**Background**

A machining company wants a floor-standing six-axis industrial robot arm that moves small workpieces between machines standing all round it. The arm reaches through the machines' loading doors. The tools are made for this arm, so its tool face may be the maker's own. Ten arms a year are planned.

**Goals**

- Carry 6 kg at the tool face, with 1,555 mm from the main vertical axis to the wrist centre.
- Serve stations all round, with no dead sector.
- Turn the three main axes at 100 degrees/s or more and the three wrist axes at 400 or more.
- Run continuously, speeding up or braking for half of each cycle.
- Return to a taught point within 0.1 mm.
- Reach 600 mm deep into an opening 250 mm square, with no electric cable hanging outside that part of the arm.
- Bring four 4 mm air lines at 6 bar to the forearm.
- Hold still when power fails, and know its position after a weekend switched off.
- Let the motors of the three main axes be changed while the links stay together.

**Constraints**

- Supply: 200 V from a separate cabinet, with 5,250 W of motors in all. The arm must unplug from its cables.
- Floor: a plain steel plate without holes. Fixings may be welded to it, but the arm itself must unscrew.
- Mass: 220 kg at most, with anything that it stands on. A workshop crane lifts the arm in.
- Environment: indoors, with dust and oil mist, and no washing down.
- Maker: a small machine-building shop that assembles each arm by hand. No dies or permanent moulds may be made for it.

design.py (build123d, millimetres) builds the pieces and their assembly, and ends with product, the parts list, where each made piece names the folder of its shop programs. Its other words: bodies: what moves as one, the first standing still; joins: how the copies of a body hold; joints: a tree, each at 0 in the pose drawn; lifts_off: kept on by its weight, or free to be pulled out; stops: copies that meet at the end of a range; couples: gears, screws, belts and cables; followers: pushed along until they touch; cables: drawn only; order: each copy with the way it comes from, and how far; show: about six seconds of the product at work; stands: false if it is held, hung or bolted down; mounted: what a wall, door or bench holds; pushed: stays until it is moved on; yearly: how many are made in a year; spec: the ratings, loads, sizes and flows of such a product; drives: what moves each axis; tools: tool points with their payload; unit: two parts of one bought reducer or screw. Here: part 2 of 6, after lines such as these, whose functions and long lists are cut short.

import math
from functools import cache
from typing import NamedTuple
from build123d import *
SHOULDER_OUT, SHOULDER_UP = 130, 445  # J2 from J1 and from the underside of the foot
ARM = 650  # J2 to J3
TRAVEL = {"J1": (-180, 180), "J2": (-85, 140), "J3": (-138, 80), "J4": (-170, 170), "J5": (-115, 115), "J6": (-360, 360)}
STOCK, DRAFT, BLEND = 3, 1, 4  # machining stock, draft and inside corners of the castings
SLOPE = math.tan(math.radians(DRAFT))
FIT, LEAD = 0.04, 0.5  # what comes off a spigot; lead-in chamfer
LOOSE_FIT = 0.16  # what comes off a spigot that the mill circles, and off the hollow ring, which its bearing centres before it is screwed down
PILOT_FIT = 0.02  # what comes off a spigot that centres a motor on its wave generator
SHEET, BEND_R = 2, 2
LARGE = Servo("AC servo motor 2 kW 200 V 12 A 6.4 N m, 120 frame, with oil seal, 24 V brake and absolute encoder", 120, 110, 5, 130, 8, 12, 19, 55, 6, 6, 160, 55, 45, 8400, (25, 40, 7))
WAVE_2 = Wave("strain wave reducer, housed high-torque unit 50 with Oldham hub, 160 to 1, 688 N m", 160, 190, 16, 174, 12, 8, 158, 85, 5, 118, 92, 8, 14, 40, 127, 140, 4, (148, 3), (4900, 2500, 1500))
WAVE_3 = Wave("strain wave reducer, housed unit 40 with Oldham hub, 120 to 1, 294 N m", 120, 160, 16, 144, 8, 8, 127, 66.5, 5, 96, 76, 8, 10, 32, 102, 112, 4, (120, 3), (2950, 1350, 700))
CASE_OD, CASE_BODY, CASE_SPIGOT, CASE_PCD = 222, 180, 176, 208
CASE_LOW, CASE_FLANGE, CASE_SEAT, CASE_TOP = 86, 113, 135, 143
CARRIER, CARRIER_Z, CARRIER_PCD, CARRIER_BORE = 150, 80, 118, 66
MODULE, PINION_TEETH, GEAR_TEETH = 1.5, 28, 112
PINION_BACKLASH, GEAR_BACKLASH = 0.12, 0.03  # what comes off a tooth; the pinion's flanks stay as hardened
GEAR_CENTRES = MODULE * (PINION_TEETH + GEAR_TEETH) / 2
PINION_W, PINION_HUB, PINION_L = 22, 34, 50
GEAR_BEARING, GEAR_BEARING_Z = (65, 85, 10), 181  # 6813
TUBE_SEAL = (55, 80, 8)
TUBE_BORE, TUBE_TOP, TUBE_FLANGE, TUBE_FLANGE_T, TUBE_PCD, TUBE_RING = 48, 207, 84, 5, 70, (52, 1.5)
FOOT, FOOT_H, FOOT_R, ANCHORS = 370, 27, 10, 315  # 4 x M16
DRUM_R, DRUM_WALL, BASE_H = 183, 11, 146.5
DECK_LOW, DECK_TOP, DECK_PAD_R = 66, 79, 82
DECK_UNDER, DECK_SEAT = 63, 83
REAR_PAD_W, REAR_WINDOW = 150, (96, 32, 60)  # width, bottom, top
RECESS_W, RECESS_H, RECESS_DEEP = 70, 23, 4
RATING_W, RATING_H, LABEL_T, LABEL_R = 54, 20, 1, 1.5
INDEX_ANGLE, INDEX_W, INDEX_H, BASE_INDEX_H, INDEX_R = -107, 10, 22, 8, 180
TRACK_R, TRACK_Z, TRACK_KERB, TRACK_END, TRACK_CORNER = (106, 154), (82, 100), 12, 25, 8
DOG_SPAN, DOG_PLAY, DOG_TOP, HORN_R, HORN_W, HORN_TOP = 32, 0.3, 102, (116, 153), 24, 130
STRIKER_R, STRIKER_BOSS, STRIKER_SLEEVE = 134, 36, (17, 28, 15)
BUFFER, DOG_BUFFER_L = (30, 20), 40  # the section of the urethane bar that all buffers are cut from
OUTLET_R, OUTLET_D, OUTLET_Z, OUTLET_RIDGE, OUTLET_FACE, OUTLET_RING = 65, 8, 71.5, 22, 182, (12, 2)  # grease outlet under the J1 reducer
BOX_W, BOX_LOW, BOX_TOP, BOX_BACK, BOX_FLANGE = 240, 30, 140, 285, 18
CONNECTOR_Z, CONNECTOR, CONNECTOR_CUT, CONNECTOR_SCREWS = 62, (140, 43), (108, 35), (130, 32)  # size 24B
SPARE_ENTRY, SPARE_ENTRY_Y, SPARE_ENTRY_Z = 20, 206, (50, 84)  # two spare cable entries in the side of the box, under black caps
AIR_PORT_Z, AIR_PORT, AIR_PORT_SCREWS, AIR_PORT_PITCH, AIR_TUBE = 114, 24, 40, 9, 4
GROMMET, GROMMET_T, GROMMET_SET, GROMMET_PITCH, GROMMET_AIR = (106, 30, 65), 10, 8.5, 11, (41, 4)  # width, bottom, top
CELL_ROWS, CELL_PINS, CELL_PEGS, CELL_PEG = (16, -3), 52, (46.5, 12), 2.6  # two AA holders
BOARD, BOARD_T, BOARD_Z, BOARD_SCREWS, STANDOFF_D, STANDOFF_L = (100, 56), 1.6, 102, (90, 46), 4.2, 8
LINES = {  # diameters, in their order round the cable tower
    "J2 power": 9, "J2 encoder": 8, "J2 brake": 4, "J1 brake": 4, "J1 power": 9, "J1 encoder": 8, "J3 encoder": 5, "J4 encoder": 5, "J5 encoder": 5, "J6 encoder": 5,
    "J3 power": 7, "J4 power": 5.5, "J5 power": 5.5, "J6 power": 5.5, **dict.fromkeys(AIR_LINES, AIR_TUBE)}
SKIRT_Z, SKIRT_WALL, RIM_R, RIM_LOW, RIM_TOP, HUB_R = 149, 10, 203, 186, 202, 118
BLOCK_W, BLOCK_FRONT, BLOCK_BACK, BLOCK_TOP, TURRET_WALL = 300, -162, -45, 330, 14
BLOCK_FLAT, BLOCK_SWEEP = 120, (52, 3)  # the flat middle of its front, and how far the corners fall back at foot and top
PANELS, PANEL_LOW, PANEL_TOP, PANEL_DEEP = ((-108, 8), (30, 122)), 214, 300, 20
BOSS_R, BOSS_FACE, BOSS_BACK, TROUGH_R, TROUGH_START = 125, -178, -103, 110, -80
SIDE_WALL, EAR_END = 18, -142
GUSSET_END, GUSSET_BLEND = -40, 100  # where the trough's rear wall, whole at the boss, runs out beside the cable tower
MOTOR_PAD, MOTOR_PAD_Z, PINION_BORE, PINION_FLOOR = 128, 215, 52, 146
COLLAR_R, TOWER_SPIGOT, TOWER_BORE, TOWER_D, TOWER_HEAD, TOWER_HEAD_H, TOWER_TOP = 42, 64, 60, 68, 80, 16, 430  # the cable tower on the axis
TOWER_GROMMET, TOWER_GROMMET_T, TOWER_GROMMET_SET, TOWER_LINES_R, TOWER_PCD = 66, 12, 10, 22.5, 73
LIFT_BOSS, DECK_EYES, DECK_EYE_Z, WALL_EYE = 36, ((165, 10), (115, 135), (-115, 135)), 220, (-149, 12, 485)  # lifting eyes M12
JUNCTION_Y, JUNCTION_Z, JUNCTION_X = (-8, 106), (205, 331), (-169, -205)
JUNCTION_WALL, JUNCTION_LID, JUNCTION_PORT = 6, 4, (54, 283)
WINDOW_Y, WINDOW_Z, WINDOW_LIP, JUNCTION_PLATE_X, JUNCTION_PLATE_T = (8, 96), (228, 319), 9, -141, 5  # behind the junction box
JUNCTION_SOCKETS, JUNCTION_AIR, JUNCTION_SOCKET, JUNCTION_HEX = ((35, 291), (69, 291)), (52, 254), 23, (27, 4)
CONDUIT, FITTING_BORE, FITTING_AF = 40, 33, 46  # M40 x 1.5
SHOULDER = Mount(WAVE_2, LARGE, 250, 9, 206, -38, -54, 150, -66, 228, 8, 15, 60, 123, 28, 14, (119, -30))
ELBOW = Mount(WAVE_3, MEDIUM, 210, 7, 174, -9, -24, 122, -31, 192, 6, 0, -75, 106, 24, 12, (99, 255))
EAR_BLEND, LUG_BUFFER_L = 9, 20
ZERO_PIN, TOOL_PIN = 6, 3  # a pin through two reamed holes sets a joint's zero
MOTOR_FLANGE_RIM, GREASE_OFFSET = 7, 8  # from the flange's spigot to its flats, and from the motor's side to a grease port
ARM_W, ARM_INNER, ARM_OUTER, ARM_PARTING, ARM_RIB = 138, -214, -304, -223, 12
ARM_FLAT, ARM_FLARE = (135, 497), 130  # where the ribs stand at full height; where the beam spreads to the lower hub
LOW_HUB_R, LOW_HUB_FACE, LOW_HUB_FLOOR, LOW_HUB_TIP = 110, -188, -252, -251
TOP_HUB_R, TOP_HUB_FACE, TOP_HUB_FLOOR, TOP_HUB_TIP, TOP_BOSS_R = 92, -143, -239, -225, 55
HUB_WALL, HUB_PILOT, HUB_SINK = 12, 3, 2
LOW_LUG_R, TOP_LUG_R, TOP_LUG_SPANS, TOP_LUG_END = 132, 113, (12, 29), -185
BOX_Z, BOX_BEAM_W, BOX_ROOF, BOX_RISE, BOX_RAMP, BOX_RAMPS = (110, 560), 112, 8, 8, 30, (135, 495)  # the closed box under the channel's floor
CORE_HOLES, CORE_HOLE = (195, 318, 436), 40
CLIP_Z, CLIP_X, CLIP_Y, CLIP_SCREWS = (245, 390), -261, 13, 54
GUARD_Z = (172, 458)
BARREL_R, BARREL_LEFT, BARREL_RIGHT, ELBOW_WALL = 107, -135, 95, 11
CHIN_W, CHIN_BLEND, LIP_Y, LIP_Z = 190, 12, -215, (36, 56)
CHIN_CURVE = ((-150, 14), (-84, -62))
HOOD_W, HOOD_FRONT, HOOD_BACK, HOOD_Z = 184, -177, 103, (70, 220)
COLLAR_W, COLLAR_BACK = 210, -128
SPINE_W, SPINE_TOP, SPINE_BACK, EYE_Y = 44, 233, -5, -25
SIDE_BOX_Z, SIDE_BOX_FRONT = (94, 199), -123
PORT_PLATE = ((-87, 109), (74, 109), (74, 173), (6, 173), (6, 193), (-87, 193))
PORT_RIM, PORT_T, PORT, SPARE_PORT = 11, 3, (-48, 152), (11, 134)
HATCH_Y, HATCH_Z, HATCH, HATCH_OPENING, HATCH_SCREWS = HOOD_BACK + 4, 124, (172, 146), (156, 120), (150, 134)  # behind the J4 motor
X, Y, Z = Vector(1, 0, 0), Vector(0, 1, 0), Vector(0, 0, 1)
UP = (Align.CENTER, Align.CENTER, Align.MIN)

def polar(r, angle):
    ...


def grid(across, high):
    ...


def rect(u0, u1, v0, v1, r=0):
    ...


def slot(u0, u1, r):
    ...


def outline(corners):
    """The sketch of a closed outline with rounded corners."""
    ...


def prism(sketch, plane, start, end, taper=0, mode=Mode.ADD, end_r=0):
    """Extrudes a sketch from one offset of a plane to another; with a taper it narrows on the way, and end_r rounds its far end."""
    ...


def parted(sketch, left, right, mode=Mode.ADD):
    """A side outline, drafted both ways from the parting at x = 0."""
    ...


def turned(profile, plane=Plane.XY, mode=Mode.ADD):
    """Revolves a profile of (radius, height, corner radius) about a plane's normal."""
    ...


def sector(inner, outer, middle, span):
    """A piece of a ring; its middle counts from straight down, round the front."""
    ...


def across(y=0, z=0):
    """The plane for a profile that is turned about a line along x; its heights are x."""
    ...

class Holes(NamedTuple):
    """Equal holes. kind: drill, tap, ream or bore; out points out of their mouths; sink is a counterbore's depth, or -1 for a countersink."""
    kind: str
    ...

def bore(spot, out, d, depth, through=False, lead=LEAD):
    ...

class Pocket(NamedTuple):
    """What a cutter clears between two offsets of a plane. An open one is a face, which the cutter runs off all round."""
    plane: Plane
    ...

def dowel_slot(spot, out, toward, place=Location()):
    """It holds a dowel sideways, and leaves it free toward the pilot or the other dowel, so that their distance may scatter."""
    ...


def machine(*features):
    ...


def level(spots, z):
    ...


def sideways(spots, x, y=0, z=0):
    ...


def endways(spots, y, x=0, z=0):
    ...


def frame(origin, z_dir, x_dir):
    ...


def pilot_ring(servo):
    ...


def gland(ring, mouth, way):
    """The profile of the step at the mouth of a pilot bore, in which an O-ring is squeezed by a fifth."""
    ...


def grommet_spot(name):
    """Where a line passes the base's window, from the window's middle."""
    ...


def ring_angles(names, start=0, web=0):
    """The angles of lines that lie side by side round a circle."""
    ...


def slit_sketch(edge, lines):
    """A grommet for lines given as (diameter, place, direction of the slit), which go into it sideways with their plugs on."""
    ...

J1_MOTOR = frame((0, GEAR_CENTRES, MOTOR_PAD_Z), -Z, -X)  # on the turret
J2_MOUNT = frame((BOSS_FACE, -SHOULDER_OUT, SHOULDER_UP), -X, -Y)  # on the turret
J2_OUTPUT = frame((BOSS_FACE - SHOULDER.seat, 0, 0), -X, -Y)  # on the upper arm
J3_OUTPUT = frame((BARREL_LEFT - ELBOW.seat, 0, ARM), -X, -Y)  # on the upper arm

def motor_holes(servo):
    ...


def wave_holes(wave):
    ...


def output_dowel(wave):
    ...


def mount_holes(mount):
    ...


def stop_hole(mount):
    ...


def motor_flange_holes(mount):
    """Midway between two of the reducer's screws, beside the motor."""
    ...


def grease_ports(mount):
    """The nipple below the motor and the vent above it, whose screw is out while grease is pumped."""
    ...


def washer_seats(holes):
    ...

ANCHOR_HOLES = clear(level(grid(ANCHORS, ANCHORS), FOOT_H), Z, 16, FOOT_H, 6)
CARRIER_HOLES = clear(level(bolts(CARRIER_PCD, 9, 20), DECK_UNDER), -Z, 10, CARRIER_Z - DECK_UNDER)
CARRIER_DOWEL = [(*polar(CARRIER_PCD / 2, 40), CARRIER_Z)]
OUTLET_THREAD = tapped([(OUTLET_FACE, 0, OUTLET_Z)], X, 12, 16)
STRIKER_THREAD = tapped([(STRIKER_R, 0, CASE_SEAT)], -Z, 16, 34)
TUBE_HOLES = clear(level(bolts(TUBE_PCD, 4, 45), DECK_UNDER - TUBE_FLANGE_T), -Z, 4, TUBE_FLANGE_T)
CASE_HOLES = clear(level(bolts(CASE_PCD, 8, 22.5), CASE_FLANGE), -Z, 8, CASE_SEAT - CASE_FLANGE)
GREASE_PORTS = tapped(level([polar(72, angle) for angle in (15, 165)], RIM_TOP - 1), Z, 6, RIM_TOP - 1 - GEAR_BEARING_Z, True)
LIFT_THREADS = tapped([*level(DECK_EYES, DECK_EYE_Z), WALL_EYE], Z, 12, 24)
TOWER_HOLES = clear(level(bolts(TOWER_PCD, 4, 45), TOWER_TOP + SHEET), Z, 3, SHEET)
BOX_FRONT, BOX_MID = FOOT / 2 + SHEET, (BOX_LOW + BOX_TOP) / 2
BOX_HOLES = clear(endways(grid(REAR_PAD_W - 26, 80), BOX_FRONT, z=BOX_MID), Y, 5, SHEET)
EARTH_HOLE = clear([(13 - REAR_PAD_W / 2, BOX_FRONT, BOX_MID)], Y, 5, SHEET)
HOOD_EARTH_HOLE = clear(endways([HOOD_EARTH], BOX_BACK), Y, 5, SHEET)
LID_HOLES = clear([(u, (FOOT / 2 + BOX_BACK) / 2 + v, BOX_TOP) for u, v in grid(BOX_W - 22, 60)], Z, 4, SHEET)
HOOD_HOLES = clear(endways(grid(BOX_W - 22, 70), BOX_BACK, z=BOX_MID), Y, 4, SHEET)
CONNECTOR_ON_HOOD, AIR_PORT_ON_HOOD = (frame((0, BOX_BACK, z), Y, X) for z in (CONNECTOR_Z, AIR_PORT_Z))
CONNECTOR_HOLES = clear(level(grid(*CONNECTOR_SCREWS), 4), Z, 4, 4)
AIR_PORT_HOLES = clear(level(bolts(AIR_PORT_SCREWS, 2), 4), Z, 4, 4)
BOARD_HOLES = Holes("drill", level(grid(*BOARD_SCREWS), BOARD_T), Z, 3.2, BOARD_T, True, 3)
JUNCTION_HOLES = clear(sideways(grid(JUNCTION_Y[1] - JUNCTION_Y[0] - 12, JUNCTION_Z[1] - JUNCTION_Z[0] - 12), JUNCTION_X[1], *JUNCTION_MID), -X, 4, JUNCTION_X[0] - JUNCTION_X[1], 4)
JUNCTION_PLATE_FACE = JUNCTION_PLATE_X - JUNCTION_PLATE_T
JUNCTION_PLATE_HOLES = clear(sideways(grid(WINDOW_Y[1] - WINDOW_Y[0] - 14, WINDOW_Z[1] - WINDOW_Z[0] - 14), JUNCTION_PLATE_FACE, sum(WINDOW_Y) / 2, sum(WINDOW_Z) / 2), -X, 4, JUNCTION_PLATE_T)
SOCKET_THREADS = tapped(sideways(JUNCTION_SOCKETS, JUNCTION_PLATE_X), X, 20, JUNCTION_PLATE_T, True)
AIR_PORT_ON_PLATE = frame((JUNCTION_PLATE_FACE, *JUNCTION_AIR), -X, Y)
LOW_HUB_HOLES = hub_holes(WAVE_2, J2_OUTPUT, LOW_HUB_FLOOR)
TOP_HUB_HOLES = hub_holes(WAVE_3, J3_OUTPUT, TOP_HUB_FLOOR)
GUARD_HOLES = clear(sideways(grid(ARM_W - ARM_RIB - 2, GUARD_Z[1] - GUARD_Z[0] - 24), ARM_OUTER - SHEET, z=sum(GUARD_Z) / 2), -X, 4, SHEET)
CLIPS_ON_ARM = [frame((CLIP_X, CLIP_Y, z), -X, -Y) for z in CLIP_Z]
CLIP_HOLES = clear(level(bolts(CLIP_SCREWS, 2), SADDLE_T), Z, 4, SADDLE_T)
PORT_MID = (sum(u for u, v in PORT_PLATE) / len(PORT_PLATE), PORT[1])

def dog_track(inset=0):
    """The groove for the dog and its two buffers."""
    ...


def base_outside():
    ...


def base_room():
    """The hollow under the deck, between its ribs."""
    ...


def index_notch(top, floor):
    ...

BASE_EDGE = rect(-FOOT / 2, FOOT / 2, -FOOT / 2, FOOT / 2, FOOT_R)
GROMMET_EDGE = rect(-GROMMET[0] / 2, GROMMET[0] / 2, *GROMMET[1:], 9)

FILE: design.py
BASE_WORK = {
    "Foot": Pocket(Plane.XY, rect(-FOOT / 2 - 6, FOOT / 2 + 6, -FOOT / 2 - 6, FOOT / 2 + 6), -STOCK, 0, True),
    "Screw pad": Pocket(Plane.XY, slot(0, 0, DECK_PAD_R - 2), DECK_UNDER - STOCK, DECK_UNDER),
    "Tube bore": bore((0, 0, DECK_UNDER), -Z, TUBE_SEAL[0], DECK_SEAT + STOCK - DECK_UNDER, True, 1),
    "Carrier screws": CARRIER_HOLES,
    "Tube threads": TUBE_HOLES.tapped(9),
    "Rim": Pocket(Plane.XY, slot(0, 0, DRUM_R + 2), BASE_H + STOCK, BASE_H, True),
    "Deck": Pocket(Plane.XY, slot(0, 0, DECK_PAD_R + 6), DECK_SEAT + STOCK, DECK_SEAT),
    "Carrier seat": bore((0, 0, DECK_SEAT), Z, CARRIER, DECK_SEAT - CARRIER_Z),
    "Dowel slot": dowel_slot(CARRIER_DOWEL[0], Z, (0, 0, CARRIER_Z)),
    "Anchors": ANCHOR_HOLES,
    "Index notch": index_notch(BASE_H, BASE_H - BASE_INDEX_H),
    "Track": Pocket(Plane.XY, dog_track(), TRACK_Z[1], TRACK_Z[0]),
    "Outlet drop": Holes("drill", [(OUTLET_R, 0, CARRIER_Z)], Z, OUTLET_D, CARRIER_Z - OUTLET_Z),
    "Outlet face": bore((OUTLET_FACE + STOCK, 0, OUTLET_Z), X, OUTLET_RIDGE, STOCK, lead=0),
    "Outlet way": Holes("drill", OUTLET_THREAD.spots, X, OUTLET_THREAD.drill_d(), OUTLET_FACE - OUTLET_R + OUTLET_D / 2),
    "Outlet thread": OUTLET_THREAD,
    "Box face": Pocket(Plane.XZ, rect(-REAR_PAD_W / 2 - 2, REAR_PAD_W / 2 + 2, 0, BOX_TOP + 2), -FOOT / 2 - 2 * STOCK, -FOOT / 2, True),
    "Cable window": Pocket(Plane.XZ, rect(-REAR_WINDOW[0] / 2, REAR_WINDOW[0] / 2, *REAR_WINDOW[1:], 9), -FOOT / 2, -DRUM_R + 28),
    "Grommet seat": Pocket(Plane.XZ, GROMMET_EDGE, -FOOT / 2, GROMMET_SET - FOOT / 2),
    "Box threads": BOX_HOLES.tapped(10),
    "Earth thread": EARTH_HOLE.tapped(10),
    "Plate recess": Pocket(Plane.XZ, rect(-RECESS_W / 2, RECESS_W / 2, -8, RECESS_H, 3.5), FOOT / 2, FOOT / 2 - RECESS_DEEP),
}


def make_base():
    with BuildPart() as base:
        add(base_outside())
        add(base_room(), mode=Mode.SUBTRACT)
        prism(outline(BASE_EDGE), Plane.XY, -STOCK, BASE_H + STOCK, mode=Mode.INTERSECT)
        machine(*BASE_WORK.values())
    return base.part


DOG_R = (TRACK_R[0] + DOG_PLAY, TRACK_R[1] - DOG_PLAY)
HORN_EDGE = rect(-HORN_R[1], -HORN_R[0], -HORN_W / 2, HORN_W / 2, 3)


def dog_sketch():
    with BuildSketch() as sketch:
        add(sector(*DOG_R, 90, DOG_SPAN))
        fillet(sketch.vertices(), 3)
    return sketch.sketch


def make_stop_dog():
    """Greased, it slides in the base's track; the reducer's flange above keeps it in, and the striker's head keeps it from tipping."""
    with BuildPart() as dog:
        prism(dog_sketch(), Plane.XY, TRACK_Z[0], DOG_TOP)
        prism(outline(HORN_EDGE), Plane.XY, DOG_TOP, HORN_TOP)
    return dog.part


@cache
def buffer_piece(length):
    """Urethane of 95 Shore A, struck on its end at z = 0."""
    with BuildPart() as buffer:
        Box(*BUFFER, length, align=UP)
    return buffer.part


def make_dog_buffer():
    return buffer_piece(DOG_BUFFER_L)


def grommet_sketch():
    spots = {name: grommet_spot(name) for name in LINES}
    return slit_sketch(GROMMET_EDGE, [(LINES[name], (u, sum(REAR_WINDOW[1:]) / 2 + v), math.copysign(90, v)) for name, (u, v) in spots.items()])


def make_cable_grommet():
    """The connector box squeezes it in its seat, and so onto each line."""
    with BuildPart() as grommet:
        prism(grommet_sketch(), Plane.XZ, -FOOT / 2, GROMMET_T - FOOT / 2)
    return grommet.part


TUBE_R, TUBE_LOW = (TUBE_SEAL[0] - FIT) / 2, DECK_UNDER - TUBE_FLANGE_T
TUBE_GROOVE = (TUBE_R - 0.8 * TUBE_RING[1], DECK_UNDER + 8, DECK_UNDER + 10)
TUBE_OUTSIDE = [(TUBE_R - 0.8, TUBE_TOP), (TUBE_R, TUBE_TOP - 2), (TUBE_R, DECK_UNDER), (TUBE_FLANGE / 2, DECK_UNDER), (TUBE_FLANGE / 2, TUBE_LOW)]


def make_cable_tube():
    with BuildPart() as tube:
        turned([*TUBE_OUTSIDE, (TUBE_BORE / 2 + 1, TUBE_LOW), (TUBE_BORE / 2, TUBE_LOW + 1), (TUBE_BORE / 2, TUBE_TOP - 1), (TUBE_BORE / 2 + 1, TUBE_TOP)])
        turned(rect(TUBE_GROOVE[0], TUBE_R + 1, *TUBE_GROOVE[1:]), mode=Mode.SUBTRACT)
        machine(TUBE_HOLES)
    return tube.part


def folded(corners):
    """The section of sheet that is folded square along a line of outer corners, turning left."""
    points = [Vector(*c) for c in corners]
    inward = [Z.cross((b - a).normalized()) * SHEET for a, b in zip(points, points[1:])]
    inner = [points[0] + inward[0], *(p + a + b for p, a, b in zip(points[1:], inward, inward[1:])), points[-1] + inward[-1]]
    side = lambda line, r: [(p.X, p.Y, r if 0 < k < len(line) - 1 else 0) for k, p in enumerate(line)]
    return outline(side(points, BEND_R + SHEET) + side(inner, BEND_R)[::-1])


BOX_SIDE, BOX_END = (BOX_LOW + SHEET, BOX_TOP - SHEET), BOX_BACK - SHEET
BOX_EDGE, BOX_TAB = BOX_SIDE[1] - SHEET - BEND_R, BOX_W - 2 * (SHEET + BEND_R + 1)
BOX_TOP_FLANGE, BOX_BACK_FLANGE = (BOX_FRONT + 4, BOX_END - 6), (BOX_SIDE[0] + BEND_R, BOX_EDGE)
BOX_WINDOW = rect(-REAR_WINDOW[0] / 2, REAR_WINDOW[0] / 2, 0, REAR_WINDOW[2], 9)
BOX_NUTS = [holes.clinched() for holes in (LID_HOLES, HOOD_HOLES)]
STANDOFF_HOLES = Holes("drill", endways(grid(*BOARD_SCREWS), BOX_FRONT, z=BOARD_Z), Y, STANDOFF_D, SHEET, True)
SPARE_ENTRIES = Holes("drill", [(-BOX_W / 2, SPARE_ENTRY_Y, z) for z in SPARE_ENTRY_Z], -X, SPARE_ENTRY, SHEET, True)


def make_connector_box():
    half, bend = BOX_W / 2, SHEET + BEND_R
    with BuildPart() as box:
        prism(folded([(-half, BOX_END - bend), (-half, FOOT / 2), (half, FOOT / 2), (half, BOX_END - bend)]), Plane.XY, BOX_SIDE[0], BOX_EDGE)
        prism(outline(rect(-BOX_TAB / 2, BOX_TAB / 2, BOX_EDGE, BOX_SIDE[1])), Plane.XZ, -FOOT / 2, -BOX_FRONT)
        with BuildPart() as flanges:
            prism(folded([(half, BOX_EDGE - 2), (half, BOX_SIDE[1]), (half - BOX_FLANGE, BOX_SIDE[1])]), Plane.XZ, -BOX_TOP_FLANGE[0], -BOX_TOP_FLANGE[1])
            prism(folded([(half, BOX_END - bend - 2), (half, BOX_END), (half - BOX_FLANGE, BOX_END)]), Plane.XY, *BOX_BACK_FLANGE)
        mirror(flanges.part, Plane.YZ)
        machine(Pocket(Plane.XZ, BOX_WINDOW, -BOX_FRONT, -FOOT / 2), BOX_HOLES, EARTH_HOLE, STANDOFF_HOLES, SPARE_ENTRIES, *BOX_NUTS)
    return box.part


HOOD_NUTS = [holes.placed(place).clinched() for holes, place in ((CONNECTOR_HOLES, CONNECTOR_ON_HOOD), (AIR_PORT_HOLES, AIR_PORT_ON_HOOD))]
HOOD_CUT_OUTS = [rect(-CONNECTOR_CUT[0] / 2, CONNECTOR_CUT[0] / 2, CONNECTOR_Z - CONNECTOR_CUT[1] / 2, CONNECTOR_Z + CONNECTOR_CUT[1] / 2, 2),
                 rect(-AIR_PORT / 2, AIR_PORT / 2, AIR_PORT_Z - AIR_PORT / 2, AIR_PORT_Z + AIR_PORT / 2, AIR_PORT / 2)]
HOOD_START = FOOT / 2 + 0.5
LID_EDGE = rect(-BOX_W / 2, BOX_W / 2, HOOD_START, BOX_BACK, 1)


def make_connector_hood():
    with BuildPart() as hood:
        prism(folded([(HOOD_START, BOX_LOW), (BOX_BACK, BOX_LOW), (BOX_BACK, BOX_SIDE[1])]), Plane.YZ, -BOX_W / 2, BOX_W / 2)
        machine(*(Pocket(Plane.XZ, corners, -BOX_BACK, -BOX_END) for corners in HOOD_CUT_OUTS), HOOD_HOLES, HOOD_EARTH_HOLE, *HOOD_NUTS)
    return hood.part


def make_box_lid():
    """The cells are changed under it."""
    with BuildPart() as lid:
        prism(outline(LID_EDGE), Plane.XY, BOX_SIDE[1], BOX_TOP)
        machine(LID_HOLES)
    return lid.part


def make_battery_board():
    with BuildPart() as board:
        with BuildSketch():
            Rectangle(*BOARD)
            with Locations(*[(side * CELL_PEGS[0] / 2, row - side * CELL_PEGS[1] / 2) for row in CELL_ROWS for side in (-1, 1)]):
                Circle(CELL_PEG / 2, mode=Mode.SUBTRACT)
        extrude(amount=BOARD_T)
        machine(BOARD_HOLES)
    return board.part


def make_rating_plate():
    with BuildPart() as plate:
        with BuildSketch():
            RectangleRounded(RATING_W, RATING_H, LABEL_R)
        extrude(amount=LABEL_T)
    return plate.part


def index_piece(notch):
    """The plate for a notch of this height; J1 is at zero where the lines of both plates meet."""
    with BuildPart() as plate:
        with BuildSketch():
            RectangleRounded(INDEX_W, notch - 1, LABEL_R)
        extrude(amount=LABEL_T)
        with BuildSketch(Plane.XY.offset(LABEL_T)):  # the zero line
            Rectangle(0.2, notch - 2)
        extrude(amount=-0.3, mode=Mode.SUBTRACT)
    return plate.part


def make_index_plate():
    return index_piece(INDEX_H)


def make_base_index_plate():
    return index_piece(BASE_INDEX_H)


# ---------------------------------------------------------------- Turret
def ear(mount, length):
    """The side outline of the ear for a mount's stop screw."""
    with BuildSketch() as sketch:
        with Locations(Rot(0, 0, 180 - mount.ear_angle) * Pos(mount.ear_r - length / 2, 0)):
            SlotCenterToCenter(length, mount.ear_w)
    return sketch.sketch


def turret_disc():
    low, skirt, chamber = CASE_SEAT - STOCK, DRUM_R - SKIRT_WALL, CASE_SPIGOT / 2 - STOCK
    with BuildPart() as disc:
        turned([(0, GEAR_BEARING_Z - STOCK), (chamber - 1.5, GEAR_BEARING_Z - STOCK, 4), (chamber, low), (HUB_R - 1, low), (HUB_R + 1, RIM_LOW, 8), (skirt - 1.5, RIM_LOW, 6), (skirt, SKIRT_Z - STOCK),
                (DRUM_R - 1.2, SKIRT_Z - STOCK), (DRUM_R - 0.4, RIM_LOW, 3), (RIM_R, RIM_LOW, 4), (RIM_R, RIM_TOP, 4), (0, RIM_TOP)])
        collar = [(-COLLAR_R, -COLLAR_R, COLLAR_R), (COLLAR_R, -COLLAR_R, COLLAR_R), (COLLAR_R, GEAR_CENTRES), (-COLLAR_R, GEAR_CENTRES)]
        prism(outline(collar), Plane.XY, RIM_TOP - 1, MOTOR_PAD_Z, 3 * DRAFT)  # for the cable tower, with a cast lead-in
        turned([(0, MOTOR_PAD_Z), (TOWER_SPIGOT / 2 + 1, MOTOR_PAD_Z), (TOWER_SPIGOT / 2 - STOCK, MOTOR_PAD_Z - STOCK - 1), (0, MOTOR_PAD_Z - STOCK - 1)], mode=Mode.SUBTRACT)
        with Locations((STRIKER_R, 0, low)):  # boss for the striker
            Cone(STRIKER_BOSS / 2, STRIKER_BOSS / 2 + 3, RIM_LOW + 1 - low, align=UP)
        with Locations(*level(DECK_EYES, RIM_TOP - 1)):
            Cone(LIFT_BOSS / 2 + 1, LIFT_BOSS / 2, DECK_EYE_Z + STOCK - RIM_TOP + 1, align=UP)
        with BuildPart():  # lobe round the pinion
            with Locations((0, GEAR_CENTRES, low)):
                Cone(PINION_BORE / 2 + 12, PINION_BORE / 2 + 14, RIM_LOW + 1 - low, align=UP)
            Cylinder(chamber + 8, 2 * RIM_TOP, mode=Mode.SUBTRACT)
        prism(outline(rect(-MOTOR_PAD / 2, MOTOR_PAD / 2, GEAR_CENTRES - MOTOR_PAD / 2, GEAR_CENTRES + MOTOR_PAD / 2, 14)), Plane.XY, RIM_TOP - 1, MOTOR_PAD_Z + STOCK, 3 * DRAFT)
    return disc.part


def turret_block(inset):
    """The block under the trough; its front sweeps back to the rim at the lower corners."""
    half, front = BLOCK_W / 2 - inset, BLOCK_FRONT + inset
    with BuildPart() as block:
        for z, sweep in zip((RIM_TOP - 1, BLOCK_TOP), BLOCK_SWEEP):
            with BuildSketch(Plane.XY.offset(z)):
                with BuildLine():
                    corners = [TangentArc((side * BLOCK_FLAT / 2, front), (side * half, front + sweep), tangent=(side, 0)) for side in (-1, 1)]
                    Line(corners[0] @ 0, corners[1] @ 0)
                    Polyline(corners[1] @ 1, (half - 2, BLOCK_BACK + inset), (-half, BLOCK_BACK + inset), corners[0] @ 1)
                make_face()
        loft(ruled=True)
    return block.part


def window_edge(inset):
    return rect(WINDOW_Y[0] + inset, WINDOW_Y[1] - inset, WINDOW_Z[0] + inset, WINDOW_Z[1] - inset, 14 if inset > STOCK else 10)


def above_trough(left, right):
    """The front outline of the room over the trough's sloping rim."""
    half, rim, above = BLOCK_W / 2 + 6, SHOULDER_UP - 4, SHOULDER_UP + 2 * BOSS_R
    return outline([(left, rim), (TROUGH_START, rim, 20), (half, BLOCK_TOP - 2), (right, BLOCK_TOP - 2), (right, above), (left, above)])


def turret_shoulder():
    """What faces the arm is drafted along x from EAR_END, and the panels and hollows along y."""
    half, axis, low, face = BLOCK_W / 2, across(-SHOULDER_OUT, SHOULDER_UP), RIM_TOP - 1, BOSS_FACE - STOCK
    with BuildPart() as shoulder:
        with BuildPart():  # block, with the trough under the J2 motor
            add(turret_block(0))
            turned([(TROUGH_R - 2, BOSS_BACK - 8), (BOSS_R, BOSS_BACK - 8), (BOSS_R, half), (TROUGH_R + 2.5, half)], axis)
            prism(above_trough(BOSS_BACK - 10, FOOT), Plane.XZ, -FOOT, FOOT, mode=Mode.SUBTRACT)
            prism(outline([(half + 1, BLOCK_FRONT), (half - 40, BLOCK_FRONT - 66), (half + 1, BLOCK_FRONT - 66)]), Plane.XY, PANEL_TOP, SHOULDER_UP, mode=Mode.SUBTRACT)  # the rim's blunt end
            tower_room = [(BOSS_BACK, 0), (GUSSET_END, BLOCK_BACK, GUSSET_BLEND), (FOOT, BLOCK_BACK), (FOOT, 0)]
            prism(outline(tower_room), Plane.XY, BLOCK_TOP, SHOULDER_UP, mode=Mode.SUBTRACT)  # room for the cable tower; it leaves a gusset behind the boss
            for left, right in PANELS:  # a panel in front, and a hollow behind it
                prism(outline(rect(left, right, PANEL_LOW, PANEL_TOP, 6)), Plane.XZ, -BLOCK_FRONT, -BLOCK_FRONT - PANEL_DEEP, 4 * DRAFT, Mode.SUBTRACT, BLEND)
            for left, right in ((-half + SIDE_WALL, PANELS[0][1] + 4), (PANELS[1][0] - 4, half - TURRET_WALL - 1)):
                with BuildPart(mode=Mode.SUBTRACT):
                    prism(outline(rect(left, right, RIM_TOP - 10, BLOCK_TOP - TURRET_WALL - 1, 8)), Plane.XZ, -BLOCK_BACK, -BLOCK_FRONT - PANEL_DEEP - TURRET_WALL + 2, DRAFT, end_r=BLEND)
                    add(turret_block(TURRET_WALL - 2), mode=Mode.INTERSECT)
        with BuildPart():  # side wall, with the frame for the junction box and the lug for a lifting eye
            wall = [(BLOCK_BACK - 10, low), (JUNCTION_Y[1], low), (JUNCTION_Y[1], JUNCTION_Z[1] + 4, 8), (-SHOULDER_OUT + 80, SHOULDER_UP + 80), (-SHOULDER_OUT, SHOULDER_UP), (-SHOULDER_OUT, BLOCK_TOP - 5), (BLOCK_BACK - 10, BLOCK_TOP - 5)]
            prism(outline(wall), Plane.YZ, -half, -half + SIDE_WALL)
            prism(outline(rect(JUNCTION_Y[0] - 12, JUNCTION_Y[1], low - 5, JUNCTION_Z[1] + 2, 4)), Plane.YZ, -half, JUNCTION_X[0] - STOCK, DRAFT)
            x, y, top = WALL_EYE
            prism(outline(rect(y - LIFT_BOSS / 2, y + LIFT_BOSS / 2, top - 50, top + STOCK, 4)), Plane.YZ, -half + SIDE_WALL, x - LIFT_BOSS / 2, DRAFT, end_r=3)
            prism(outline(window_edge(STOCK)), Plane.YZ, JUNCTION_X[0] - STOCK, JUNCTION_PLATE_X - STOCK, DRAFT, Mode.SUBTRACT)
            prism(outline(window_edge(WINDOW_LIP)), Plane.YZ, -half + SIDE_WALL, JUNCTION_PLATE_X - STOCK - 1, DRAFT, Mode.SUBTRACT)
            turned(rect(0, BOSS_R - 5, -FOOT, 0), axis, Mode.SUBTRACT)
        seat, slant = SHOULDER.cup / 2 - STOCK, (EAR_END - face) * SLOPE
        turned([(seat, face), (BOSS_R - slant, face), (BOSS_R, EAR_END), (BOSS_R, BOSS_BACK, 5), (seat, BOSS_BACK), (seat - slant, EAR_END)], axis)
        prism(Pos(-SHOULDER_OUT, SHOULDER_UP) * ear(SHOULDER, 4), Plane.YZ, EAR_END, face, DRAFT)
    return shoulder.part


def turret_casting():
    with BuildPart() as turret:
        add(turret_disc())
        add(turret_shoulder())
        deck = max((face for face in turret.faces().filter_by(Axis.Z) if abs(face.center().Z - RIM_TOP) < 1e-3), key=lambda face: face.area)
        inside = turret_block(TURRET_WALL / 2)
        fillet([edge for edge in deck.edges() if edge.center().Y < BLOCK_BACK and edge.length < BLOCK_W and not inside.is_inside(edge.center())], BLEND)
    return turret.part


(J1_GLAND_R, _), (_, J1_GLAND_Z) = gland(pilot_ring(LARGE), MOTOR_PAD_Z, -1)[:2]
SEAL_TOP = GEAR_BEARING_Z + GEAR_BEARING[2] + TUBE_SEAL[2] + 1
TURRET_WORK = {
    "Reducer face": Pocket(Plane.XY, slot(0, 0, DRUM_R - SKIRT_WALL - 20), CASE_SEAT - STOCK, CASE_SEAT, True),
    "Skirt": Pocket(Plane.XY, slot(0, 0, DRUM_R + 2), SKIRT_Z - STOCK, SKIRT_Z, True),
    "Gear chamber": bore((0, 0, CASE_SEAT), -Z, CASE_SPIGOT, GEAR_BEARING_Z - CASE_SEAT, lead=1),
    "Bearing seat": bore((0, 0, GEAR_BEARING_Z), -Z, GEAR_BEARING[1], GEAR_BEARING[2]),  # H7: the outer ring's load stands still, and it slides in with the centre gear
    "Seal seat": bore((0, 0, GEAR_BEARING_Z + GEAR_BEARING[2]), -Z, TUBE_SEAL[1], TUBE_SEAL[2] + 1),
    "Tube opening": bore((0, 0, SEAL_TOP), -Z, TOWER_SPIGOT, MOTOR_PAD_Z - SEAL_TOP, True, 0),
    "Striker thread": STRIKER_THREAD,
    "Case threads": CASE_HOLES.tapped(20),
    "Index notch": index_notch(SKIRT_Z, SKIRT_Z + INDEX_H),
    "Motor pad": Pocket(Plane.XY, rect(-MOTOR_PAD / 2 - 7, MOTOR_PAD / 2 + 7, GEAR_CENTRES - MOTOR_PAD / 2 - 7, GEAR_CENTRES + MOTOR_PAD / 2 + 7, 11), MOTOR_PAD_Z + STOCK, MOTOR_PAD_Z),
    "Motor gland": bore((0, GEAR_CENTRES, MOTOR_PAD_Z), Z, 2 * J1_GLAND_R, MOTOR_PAD_Z - J1_GLAND_Z, lead=0),
    "Motor pilot": bore((0, GEAR_CENTRES, J1_GLAND_Z), Z, LARGE.pilot, J1_GLAND_Z - MOTOR_PAD_Z + LARGE.pilot_h + 1, lead=0.3),
    "Pinion bore": bore((0, GEAR_CENTRES, MOTOR_PAD_Z - LARGE.pilot_h - 1), Z, PINION_BORE, MOTOR_PAD_Z - LARGE.pilot_h - 1 - PINION_FLOOR, lead=0),
    "Motor threads": motor_holes(LARGE).placed(J1_MOTOR).tapped(16),
    "Grease seats": Holes("bore", [(u, v, RIM_TOP) for u, v, z in GREASE_PORTS.spots], Z, 12, 1),
    "Grease ports": GREASE_PORTS,
    "Eye seats": Holes("bore", level(DECK_EYES, DECK_EYE_Z + STOCK), Z, LIFT_BOSS + 4, STOCK),
    "Wall eye seat": Pocket(Plane.XY.shift_origin(WALL_EYE[:2] + (0,)), rect(-LIFT_BOSS / 2 - 4, LIFT_BOSS / 2 + 4, -LIFT_BOSS / 2 - 4, LIFT_BOSS / 2 + 4, 9), WALL_EYE[2] + STOCK, WALL_EYE[2]),
    "Eye threads": LIFT_THREADS,
    "Boss face": Pocket(Plane.YZ, [(u - SHOULDER_OUT, v + SHOULDER_UP, r) for u, v, r in slot(0, 0, BOSS_R + 12)], BOSS_FACE - STOCK, BOSS_FACE, True),
    "Mount bore": bore((BOSS_FACE, -SHOULDER_OUT, SHOULDER_UP), -X, SHOULDER.cup, BOSS_BACK - BOSS_FACE, True, 1),
    "Mount threads": mount_holes(SHOULDER).placed(J2_MOUNT).tapped(18),
    "Stop thread": stop_hole(SHOULDER).placed(J2_MOUNT).tapped(25),
    "Box face": Pocket(Plane.YZ, rect(JUNCTION_Y[0] - 18, JUNCTION_Y[1] + 8, RIM_TOP + 2, JUNCTION_Z[1] + 8, 10), JUNCTION_X[0] - STOCK, JUNCTION_X[0]),
    "Box threads": JUNCTION_HOLES.tapped(10),
    "Plate seat": Pocket(Plane.YZ, window_edge(0), JUNCTION_X[0], JUNCTION_PLATE_X),
    "Plate threads": JUNCTION_PLATE_HOLES.tapped(WINDOW_LIP, through=True),
}


def make_turret():
    with BuildPart() as turret:
        add(turret_casting())
        machine(*(work for name, work in TURRET_WORK.items() if name != "Skirt"))
        turned(rect(DRUM_R - SKIRT_WALL - 2, DRUM_R, SKIRT_Z - STOCK, SKIRT_Z), mode=Mode.SUBTRACT)
    return turret.part


TOWER_R, TOWER_SEAT = (TOWER_SPIGOT - 2 * FIT) / 2, TOWER_TOP - TOWER_GROMMET_SET
TOWER_OUTSIDE = [(TOWER_R - LEAD, SEAL_TOP + 1), (TOWER_R, SEAL_TOP + 1 + LEAD), (TOWER_R, MOTOR_PAD_Z), (TOWER_D / 2, MOTOR_PAD_Z), (TOWER_D / 2, TOWER_TOP - TOWER_HEAD_H - 6),
                 (TOWER_HEAD / 2, TOWER_TOP - TOWER_HEAD_H), (TOWER_HEAD / 2, TOWER_TOP)]
TOWER_INSIDE = [(TOWER_GROMMET / 2 + LEAD, TOWER_TOP), (TOWER_GROMMET / 2, TOWER_TOP - LEAD), (TOWER_GROMMET / 2, TOWER_SEAT), (TOWER_BORE / 2, TOWER_SEAT)]
TOWER_THREADS = TOWER_HOLES.tapped(8)
TOWER_ANGLES = ring_angles(list(LINES), -75, 2)


def make_cable_tower():
    """It covers the mouth of the cable tube, and holds the harness high enough on the turret for it to twist over its whole length."""
    with BuildPart() as tower:
        turned([*TOWER_OUTSIDE, *TOWER_INSIDE, (TOWER_BORE / 2, SEAL_TOP + 1)])
        machine(TOWER_THREADS)
    return tower.part


def tower_grommet_sketch():
    return slit_sketch(slot(0, 0, TOWER_GROMMET / 2), [(LINES[name], polar(TOWER_LINES_R, angle), angle) for name, angle in TOWER_ANGLES.items()])


def make_tower_grommet():
    """The ring squeezes it in its seat, and so onto each line."""
    with BuildPart() as grommet:
        prism(tower_grommet_sketch(), Plane.XY, TOWER_SEAT, TOWER_SEAT + TOWER_GROMMET_T)
    return grommet.part


def tower_ring_sketch():
    return gasket_sketch(slot(0, 0, TOWER_HEAD / 2), slot(0, 0, TOWER_BORE / 2), TOWER_HOLES)


def make_tower_ring():
    with BuildPart() as ring:
        prism(tower_ring_sketch(), Plane.XY, TOWER_TOP, TOWER_TOP + SHEET)
    return ring.part

JUNCTION_PLATE_WORK = {
    "Screws": JUNCTION_PLATE_HOLES,
    "Air hole": bore((JUNCTION_PLATE_FACE, *JUNCTION_AIR), -X, AIR_PORT, JUNCTION_PLATE_T, True, 0),
    "Air threads": AIR_PORT_HOLES.placed(AIR_PORT_ON_PLATE).tapped(JUNCTION_PLATE_T, through=True),
    "Socket threads": SOCKET_THREADS,
}


def make_junction_plate():
    """The back of the junction box. The arm's harness ends in its sockets, and is changed without that of the base."""
    with BuildPart() as plate:
        prism(outline(window_edge(LEAD)), Plane.YZ, JUNCTION_PLATE_X, JUNCTION_PLATE_FACE)
        machine(*JUNCTION_PLATE_WORK.values())
    return plate.part


def gear_sketch(teeth, backlash):
    """Involute teeth of 20 degrees, with a tooth on the x axis."""
    pitch_r = MODULE * teeth / 2
    base_r, root_r, tip_r = pitch_r * math.cos(math.radians(20)), pitch_r - 1.25 * MODULE, pitch_r + MODULE
    involute = lambda r: math.tan(a := math.acos(min(base_r / r, 1))) - a
    half = lambda r: math.degrees((math.pi * MODULE / 2 - backlash) / (2 * pitch_r) + involute(pitch_r) - involute(r))
    radii = (root_r, pitch_r, tip_r) if root_r > base_r else (root_r, base_r, pitch_r, tip_r)
    with BuildSketch() as gear:
        with BuildLine():
            for k in range(teeth):
                at = 360 * k / teeth
                for side in (-1, 1):
                    flank = [polar(r, at + side * half(r)) for r in radii]
                    ThreePointArc(*flank[-3:])
                    if len(flank) > 3:
                        Line(*flank[:2])
                ThreePointArc(*(polar(tip_r, at + side * half(tip_r)) for side in (-1, 0, 1)))
                ThreePointArc(*(polar(root_r, at + a) for a in (half(root_r), 180 / teeth, 360 / teeth - half(root_r))))
        make_face()
    return gear.sketch


PINION_TIP = MODULE * (PINION_TEETH / 2 + 1)
PINION_KEYWAY = LARGE.shaft / 2 + 2.8  # DIN 6885, 6 wide


def make_pinion():
    """Its end lies on z = 0, flush with the end of the motor's shaft."""
    with BuildPart() as pinion:
        extrude(gear_sketch(PINION_TEETH, PINION_BACKLASH), PINION_W, dir=Z)
        turned([(0, 0), (PINION_HUB / 2, 0), (PINION_HUB / 2, PINION_L - LEAD), (PINION_HUB / 2 - LEAD, PINION_L), (0, PINION_L)])
        machine(bore((0, 0, PINION_L), Z, LARGE.shaft, PINION_L, True))
        prism(outline(rect(0, PINION_KEYWAY, -LARGE.key / 2, LARGE.key / 2)), Plane.XY, 0, PINION_L, mode=Mode.SUBTRACT)
    return pinion.part


JUNCTION_EDGE = rect(*JUNCTION_Y, *JUNCTION_Z, 4)
JUNCTION_WORK = {
    "Hollow": Pocket(Plane.YZ, rect(JUNCTION_Y[0] + JUNCTION_WALL, JUNCTION_Y[1] - JUNCTION_WALL, JUNCTION_Z[0] + JUNCTION_WALL, JUNCTION_Z[1] - JUNCTION_WALL, 14), JUNCTION_X[0], JUNCTION_X[1] + JUNCTION_LID),
    "Conduit hole": bore((JUNCTION_X[1], *JUNCTION_PORT), -X, CONDUIT + 0.5, JUNCTION_LID, True, 0),
    "Screws": JUNCTION_HOLES,
}


def make_junction_box():
    with BuildPart() as box:
        prism(outline(JUNCTION_EDGE), Plane.YZ, *JUNCTION_X)
        machine(*JUNCTION_WORK.values())
    return box.part


# ---------------------------------------------------------------- Mounts of J2 and J3
def mount_outside(mount):
    """From the rear to the flange."""
    r = (mount.cup - LOOSE_FIT) / 2
    return [(r - 1, mount.rear), (r, mount.rear + 1), (r, 0)]


def mount_reducer_side(mount):
    wide, spigot = mount.wave.od / 2 + 0.5, mount.wave.spigot / 2
    return [(wide + LEAD, mount.flange), (wide, mount.flange - LEAD), (wide, mount.seat), (spigot + LEAD, mount.seat), (spigot, mount.seat - LEAD), (spigot, mount.step())]


def mount_motor_side(mount):
    return [*gland(mount.ring(), mount.rear, 1), (mount.plug / 2, mount.step())]


def mount_edge(mount):
    """The flange, blended into its ear."""
    r, ear_r = mount.od / 2, mount.ear_w / 2
    spread = math.degrees(math.acos(((r + EAR_BLEND) ** 2 + mount.ear_r ** 2 - (ear_r + EAR_BLEND) ** 2) / (2 * (r + EAR_BLEND) * mount.ear_r)))
    centre, blends = Vector(polar(mount.ear_r, mount.ear_angle)), [Vector(polar(r + EAR_BLEND, mount.ear_angle + side * spread)) for side in (-1, 1)]
    rim, neck = [blend.normalized() * r for blend in blends], [centre + (blend - centre).normalized() * ear_r for blend in blends]
    with BuildSketch() as edge:
        with BuildLine():
            ThreePointArc(rim[1], polar(-r, mount.ear_angle), rim[0])
            RadiusArc(rim[0], neck[0], EAR_BLEND)
            ThreePointArc(neck[0], polar(mount.ear_r + ear_r, mount.ear_angle), neck[1])
            RadiusArc(neck[1], rim[1], EAR_BLEND)
        make_face()
    return edge.sketch


def mount_work(mount):
    return {
        "Flange screws": mount_holes(mount),
        "Stop screw": stop_hole(mount),
        "Zero hole": Holes("ream", [(*polar(mount.zero[0], mount.zero[1] - 90), mount.flange)], Z, ZERO_PIN, mount.flange, True),
        "Reducer threads": wave_holes(mount.wave).placed(Pos(0, 0, mount.seat)).tapped(mount.seat - mount.rear, through=True),
        "Motor flange threads": motor_flange_holes(mount).tapped(mount.seat - mount.rear, through=True),
    }


def mount_piece(mount):
    with BuildPart() as cup:
        extrude(mount_edge(mount), mount.flange, dir=Z)
        turned([(0, mount.rear), *mount_outside(mount), (0, 0)])
        turned([(0, mount.flange), *mount_reducer_side(mount), *mount_motor_side(mount)[::-1], (0, mount.rear)], mode=Mode.SUBTRACT)
        machine(*mount_work(mount).values())
    return cup.part


def make_shoulder_mount():
    return mount_piece(SHOULDER)


def make_elbow_mount():
    return mount_piece(ELBOW)


def motor_flange_outside(mount):
    """From the spigot's end to the motor's face. The spigot centres the motor on the reducer."""
    r, rim, top = (mount.plug - PILOT_FIT) / 2, mount.wave.od / 2, mount.step() - LEAD
    return [(r - LEAD, top), (r, top - LEAD), (r, mount.rear), (rim, mount.rear), (rim, mount.back + LEAD), (rim - LEAD, mount.back)]


def motor_flange_work(mount):
    flat, half = mount.plug / 2 + MOTOR_FLANGE_RIM, mount.wave.od / 3
    return {
        "Screws": motor_flange_holes(mount),
        "Motor threads": motor_holes(mount.servo).placed(Pos(0, 0, mount.back)).tapped(1.5 * mount.servo.screw + 3),
        "Grease ports": grease_ports(mount),
        **{f"Flat {k + 1}": Pocket(Plane.XY, rect(-half, half, *sorted((side * flat, side * (flat + 20))), 8), mount.back, mount.rear + 0.5) for k, side in enumerate((-1, 1))},
    }


def motor_flange_piece(mount):
    """Its spigot is wider than the wave generator, which comes out with it and the motor while the arm stays on."""
    with BuildPart() as flange:
        turned([*motor_flange_outside(mount), *gland(pilot_ring(mount.servo), mount.back, 1), (mount.servo.pilot / 2, mount.step() - LEAD)])
        machine(*motor_flange_work(mount).values())
    return flange.part


def make_shoulder_motor_flange():
    return motor_flange_piece(SHOULDER)


def make_elbow_motor_flange():
    return motor_flange_piece(ELBOW)


# ---------------------------------------------------------------- Upper arm
LOW_OUTPUT, TOP_OUTPUT = J2_OUTPUT.position.X - WAVE_2.length, J3_OUTPUT.position.X - WAVE_3.length


def arm_sketch(inset):
    half, low = ARM_W / 2 - inset, LOW_HUB_R + 1 - inset
    with BuildSketch() as sketch:
        Circle(low)
        with Locations((0, ARM)):
            Circle(TOP_HUB_R + 2 - inset)
        side = [polar(low, 25), (half, ARM_FLARE - inset / 4), (half, ARM)]
        Polygon(*side, *[(-u, v) for u, v in side[::-1]], align=None)
        fillet([v for v in sketch.vertices() if abs(abs(v.X) - half) < 0.01], 50 + inset)
    return sketch.sketch


# The flanks of the stop lugs, from straight down round the front, at the ends of the ranges of J2 and J3
LOW_FLANKS = [SHOULDER.ear_angle + 90 + end + side * SHOULDER.stop_gap() for end, side in zip(TRAVEL["J2"], (-1, 1))]
TOP_FLANKS = [ELBOW.ear_angle + 90 - end + side * ELBOW.stop_gap() for end, side in zip(TRAVEL["J3"], (1, -1))]
LOW_LUG = ((sum(LOW_FLANKS) - 360) / 2, LOW_FLANKS[0] - LOW_FLANKS[1] + 360)  # middle and span
TOP_LUGS = [(flank + side * span / 2, span) for flank, span, side in zip(TOP_FLANKS, TOP_LUG_SPANS, (1, -1))]


def on_flank(z, angle, side, r, root, face):
    """The place of a buffer on a lug's drafted flank, which looks toward greater angles (side 1) or smaller ones."""
    radial, ahead = (Vector(0, *polar(1, -90 - angle - turn)) for turn in (0, 90 * side))
    x = face - 1 - BUFFER[0] / 2
    return frame(Vector(x, 0, z) + radial * (r + BUFFER[1] / 2) - ahead * (x - root) * SLOPE, ahead + X * SLOPE, X - ahead * SLOPE)


LUG_BUFFERS = ([on_flank(0, flank, side, LOW_HUB_R + 1.5, ARM_PARTING, LOW_HUB_FACE) for flank, side in zip(LOW_FLANKS, (1, -1))]
               + [on_flank(ARM, flank, side, TOP_HUB_R, TOP_LUG_END, TOP_HUB_FACE) for flank, side in zip(TOP_FLANKS, (-1, 1))])


def make_lug_buffer():
    return buffer_piece(LUG_BUFFER_L)


def box_roof(inset):
    """The side outline of the roof of the arm's box, which rises under the guard."""
    floor, roof, (low, high) = LOW_HUB_FLOOR + inset, LOW_HUB_FLOOR - BOX_RISE + inset, BOX_RAMPS
    return [(floor, low, 20), (roof, low + BOX_RAMP, 20), (roof, high - BOX_RAMP, 20), (floor, high, 20)]


def arm_room():
    """The core of the box, with its prints through the roof."""
    floor, (low, high) = LOW_HUB_FLOOR + BOX_ROOF, BOX_Z
    with BuildPart() as room:
        prism(outline([(ARM_PARTING, low, 5), (floor, low, 5), *box_roof(BOX_ROOF), (floor, high, 5), (ARM_PARTING, high, 5)]), Plane.XZ, -BOX_BEAM_W / 2, BOX_BEAM_W / 2)
        fillet([edge for face in room.faces().filter_by(Axis.Y) for edge in face.edges()], BLEND)
        for z in CORE_HOLES:
            turned([(0, floor), (CORE_HOLE / 2 + 0.5, floor), (CORE_HOLE / 2 - 1.5, ARM_OUTER), (0, ARM_OUTER)], across(0, z))
    return room.part


def upper_arm_casting():
    outer, top = ARM_OUTER - STOCK, across(0, ARM)
    rise = lambda tip, run: STOCK * run / (tip - ARM_OUTER)
    with BuildPart() as arm:
        with BuildPart() as channel:
            prism(arm_sketch(0), Plane.YZ, ARM_PARTING, outer - 1, DRAFT)
            low_run, top_run = ARM_FLAT[0] + LOW_HUB_R, ARM + TOP_HUB_R - ARM_FLAT[1]
            slopes = [(ARM_PARTING + 9, -LOW_HUB_R - 9), (LOW_HUB_TIP + 9 * (LOW_HUB_TIP - ARM_OUTER) / low_run, -LOW_HUB_R - 9), (outer, ARM_FLAT[0] + rise(LOW_HUB_TIP, low_run)),
                      (outer, ARM_FLAT[1] - rise(TOP_HUB_TIP, top_run)), (TOP_HUB_TIP - 4, ARM + TOP_HUB_R + 4), (ARM_PARTING + 9, ARM + TOP_HUB_R + 4)]
            prism(outline(slopes), Plane.XZ, -ARM_W, ARM_W, mode=Mode.INTERSECT)
            prism(arm_sketch(ARM_RIB - 1), Plane.YZ, outer - 1, LOW_HUB_FLOOR, 2 * DRAFT, Mode.SUBTRACT, BLEND)
            turned([(0, outer), (TOP_HUB_R - ARM_RIB - 1, outer), (TOP_HUB_R - ARM_RIB - 3.5, TOP_HUB_FLOOR, 5), (0, TOP_HUB_FLOOR)], top, Mode.SUBTRACT)
            sunk = [(LOW_HUB_FLOOR + 4, z) for z in (BOX_RAMPS[1] + BOX_RAMP / 2, BOX_RAMPS[0] - BOX_RAMP / 2)]
            prism(outline([*box_roof(0)[1:3], *sunk]), Plane.XZ, ARM_RIB / 2 - ARM_W / 2, ARM_W / 2 - ARM_RIB / 2)
            for z in CLIP_Z:
                prism(outline(rect(CLIP_Y - 36, CLIP_Y + 36, z - 7.5, z + 7.5, 4)), Plane.YZ, LOW_HUB_FLOOR + 1, CLIP_X - STOCK, 2 * DRAFT)
        with BuildPart():  # the flat inner face and the two hubs that stand on it
            prism(outline(rect(-ARM_W, ARM_W, -ARM_W, ARM + ARM_W)), Plane.YZ, ARM_PARTING, ARM_INNER)
            for plane, r, face, blend in ((across(), LOW_HUB_R, LOW_HUB_FACE, 8), (top, TOP_HUB_R, TOP_HUB_FACE, 20)):
                turned([(0, ARM_PARTING), (r + 25, ARM_PARTING), (r + 25, ARM_INNER), (r, ARM_INNER, blend), (r - (face + STOCK - ARM_INNER) * SLOPE, face + STOCK), (0, face + STOCK)], plane)
            prism(arm_sketch(0), Plane.YZ, ARM_PARTING, TOP_HUB_FACE + 2 * STOCK, DRAFT, Mode.INTERSECT)
        prism(sector(LOW_HUB_R - 6, LOW_LUG_R, *LOW_LUG), Plane.YZ, ARM_PARTING, LOW_HUB_FACE + STOCK, DRAFT)
        for lug in TOP_LUGS:
            prism(Pos(0, ARM) * sector(TOP_HUB_R - 6, TOP_LUG_R, *lug), Plane.YZ, TOP_LUG_END, TOP_HUB_FACE + STOCK, DRAFT)
        hollow, floor = LOW_HUB_R - HUB_WALL, LOW_OUTPUT + HUB_PILOT + STOCK
        turned([(0, floor), (hollow - 1.5, floor, 4), (hollow, LOW_HUB_FACE + 2 * STOCK), (0, LOW_HUB_FACE + 2 * STOCK)], across(), Mode.SUBTRACT)
        hollow, boss = TOP_HUB_R - HUB_WALL + 1, TOP_OUTPUT + HUB_PILOT + STOCK
        turned([(0, ARM_INNER - 5), (20, ARM_INNER - 5, 5), (22, boss), (TOP_BOSS_R, boss), (TOP_BOSS_R + 1.5, ARM_INNER - 5, 6), (hollow - 2.5, ARM_INNER - 5, 6), (hollow, TOP_HUB_FACE + 2 * STOCK), (0, TOP_HUB_FACE + 2 * STOCK)], top, Mode.SUBTRACT)
        add(arm_room(), mode=Mode.SUBTRACT)
    return arm.part


def zero_hole(mount, z, face, end):
    return Holes("ream", sideways([polar(mount.zero[0], -90 - mount.zero[1])], face, 0, z), X, ZERO_PIN, face - end, True)


ARM_WORK = {
    "Lower hub face": Pocket(Plane.YZ, slot(0, 0, LOW_LUG_R + 2), LOW_HUB_FACE + STOCK, LOW_HUB_FACE, True),
    "Lower pad": bore((LOW_OUTPUT + HUB_PILOT + STOCK, 0, 0), X, WAVE_2.body + 8, STOCK, lead=0),
    "Lower pilot": bore((LOW_OUTPUT + HUB_PILOT, 0, 0), X, WAVE_2.output, HUB_PILOT),
    "Lower dowel slot": dowel_slot(output_dowel(WAVE_2)[0], -Z, (0, 0, WAVE_2.length), J2_OUTPUT),
    "Upper hub face": Pocket(Plane.YZ, rect(-TOP_LUG_R - 2, TOP_LUG_R + 2, ARM - TOP_LUG_R - 2, ARM + TOP_LUG_R + 2, TOP_LUG_R + 2), TOP_HUB_FACE + STOCK, TOP_HUB_FACE, True),
    "Upper pad": bore((TOP_OUTPUT + HUB_PILOT + STOCK, 0, ARM), X, 2 * TOP_BOSS_R + 4, STOCK, lead=0),
    "Upper pilot": bore((TOP_OUTPUT + HUB_PILOT, 0, ARM), X, WAVE_3.output, HUB_PILOT),
    "Upper dowel slot": dowel_slot(output_dowel(WAVE_3)[0], -Z, (0, 0, WAVE_3.length), J3_OUTPUT),
    "Guard face": Pocket(Plane.YZ, rect(-ARM_W / 2, ARM_W / 2, ARM_FLAT[0] - 2, ARM_FLAT[1] + 2), ARM_OUTER - STOCK, ARM_OUTER, True),
    **{f"Clip seat {k + 1}": Pocket(Plane.YZ, rect(CLIP_Y - 38, CLIP_Y + 38, z - 14, z + 14, 8.5), CLIP_X - STOCK, CLIP_X) for k, z in enumerate(CLIP_Z)},
    **{f"Clip threads {k + 1}": CLIP_HOLES.placed(place).tapped(LOW_HUB_FLOOR - BOX_RISE + BOX_ROOF - CLIP_X, through=True) for k, place in enumerate(CLIPS_ON_ARM)},
    "Guard threads": GUARD_HOLES.tapped(10),
    "Lower zero hole": zero_hole(SHOULDER, 0, LOW_HUB_FACE, ARM_PARTING),
    "Upper zero hole": zero_hole(ELBOW, ARM, TOP_HUB_FACE, TOP_LUG_END),
    "Lower washer seats": washer_seats(LOW_HUB_HOLES),
    "Upper washer seats": washer_seats(TOP_HUB_HOLES),
    "Lower hub screws": LOW_HUB_HOLES,
    "Upper hub screws": TOP_HUB_HOLES,
}


def make_upper_arm():
    with BuildPart() as arm:
        add(upper_arm_casting())
        machine(*ARM_WORK.values())
    return arm.part


GUARD_EDGE = rect(1 - ARM_W / 2, ARM_W / 2 - 1, *GUARD_Z, 3)


def make_conduit_guard():
    with BuildPart() as guard:
        prism(outline(GUARD_EDGE), Plane.YZ, ARM_OUTER, ARM_OUTER - SHEET)
        machine(GUARD_HOLES)
    return guard.part


# ---------------------------------------------------------------- Elbow housing
def chin_sketch(inset):
    lip, top = LIP_Y + 4 * inset, HOOD_Z[0] + 20 if inset else LIP_Z[1]
    with BuildSketch() as sketch:
        with BuildLine():
            under = ThreePointArc((lip, LIP_Z[0] + inset / 2), *[(y + inset / 2, z + inset) for y, z in CHIN_CURVE])
            Polyline(under @ 1, (0, CHIN_CURVE[1][1] + inset), (0, top), (lip + inset / 2, top), under @ 0)
        make_face()
        fillet(sketch.vertices().sort_by(Axis.X)[:2], 6)
    return sketch.sketch


def soft_edged(sketch, half, r):
    """A side outline drafted both ways, with its side edges rounded."""
    with BuildPart() as body:
        parted(sketch, -half, half)
        sides = body.faces().sort_by(Axis.X)
        fillet(sides[0].edges() + sides[-1].edges(), r)
    return body.part


def elbow_outside():
    front, left, right = HOOD_FRONT - STOCK - 1, BARREL_LEFT - STOCK, BARREL_RIGHT + STOCK
    with BuildPart() as housing:
        turned([(0, left), (BARREL_R + left * SLOPE, left), (BARREL_R, 0), (BARREL_R - right * SLOPE, right), (0, right)], across())
        add(soft_edged(chin_sketch(0), CHIN_W / 2, 3))
        with BuildPart():  # blend from the chin's side into the barrel
            r, side, run = BARREL_R - 2.4, 0.5 - CHIN_W / 2, CHIN_BLEND + 2
            turned([(0, side - run), (r, side - run), (r, side, CHIN_BLEND), (r + run, side), (r + run, side + 8), (0, side + 8)], across())
            prism(chin_sketch(0), Plane.YZ, 0, left, DRAFT, Mode.INTERSECT)
        parted(outline(rect(HOOD_FRONT - STOCK, 0, LIP_Z[0] + 8, HOOD_Z[0] + 20)), 1 - CHIN_W / 2, CHIN_W / 2 - 1)
        add(soft_edged(outline([(COLLAR_BACK - 20, HOOD_Z[0] - 10, 10), (HOOD_BACK, HOOD_Z[0] - 50, 10), (HOOD_BACK, HOOD_Z[1] - 1, 30), (COLLAR_BACK - 20, HOOD_Z[1] - 1, 10)]), HOOD_W / 2, 7))
        add(soft_edged(outline(rect(front, COLLAR_BACK, *HOOD_Z, 5)), COLLAR_W / 2, 2.5))
        parted(outline(rect(front + 0.5, SPINE_BACK, HOOD_Z[1] - 8, SPINE_TOP + STOCK, 4)), -SPINE_W / 2, SPINE_W / 2)
        parted(outline(rect(HOOD_BACK - 8, HATCH_Y + STOCK, HATCH_Z - HATCH[1] / 2 - 3, HATCH_Z + HATCH[1] / 2 + 3, 3)), -HATCH[0] / 2 - 2, HATCH[0] / 2 + 2)
        prism(outline(rect(-BARREL_R / 2 - 10, BARREL_R / 2 + 10, SIDE_BOX_Z[0] - 16, SIDE_BOX_Z[0] + 10)), Plane.YZ, 0, left, DRAFT)  # web between barrel and side box
        with BuildPart():  # side box for the conduit
            prism(outline(rect(HOOD_FRONT + 3, HOOD_BACK - 1, *SIDE_BOX_Z, 8)), Plane.YZ, 0, left, DRAFT)
            slant = [(-COLLAR_W / 2 + 3, HOOD_FRONT), (left - 3, SIDE_BOX_FRONT + 10), (left - 3, HOOD_FRONT)]
            prism(outline(slant), Plane.XY, 0, HOOD_Z[1], mode=Mode.SUBTRACT)
    return housing.part


PORT_OPENING = [(u + math.copysign(PORT_RIM, PORT_MID[0] - u) if u != PORT_PLATE[3][0] else u - PORT_RIM, v + math.copysign(PORT_RIM + 1, PORT_MID[1] - v), 6 if k != 3 else 2) for k, (u, v) in enumerate(PORT_PLATE)]
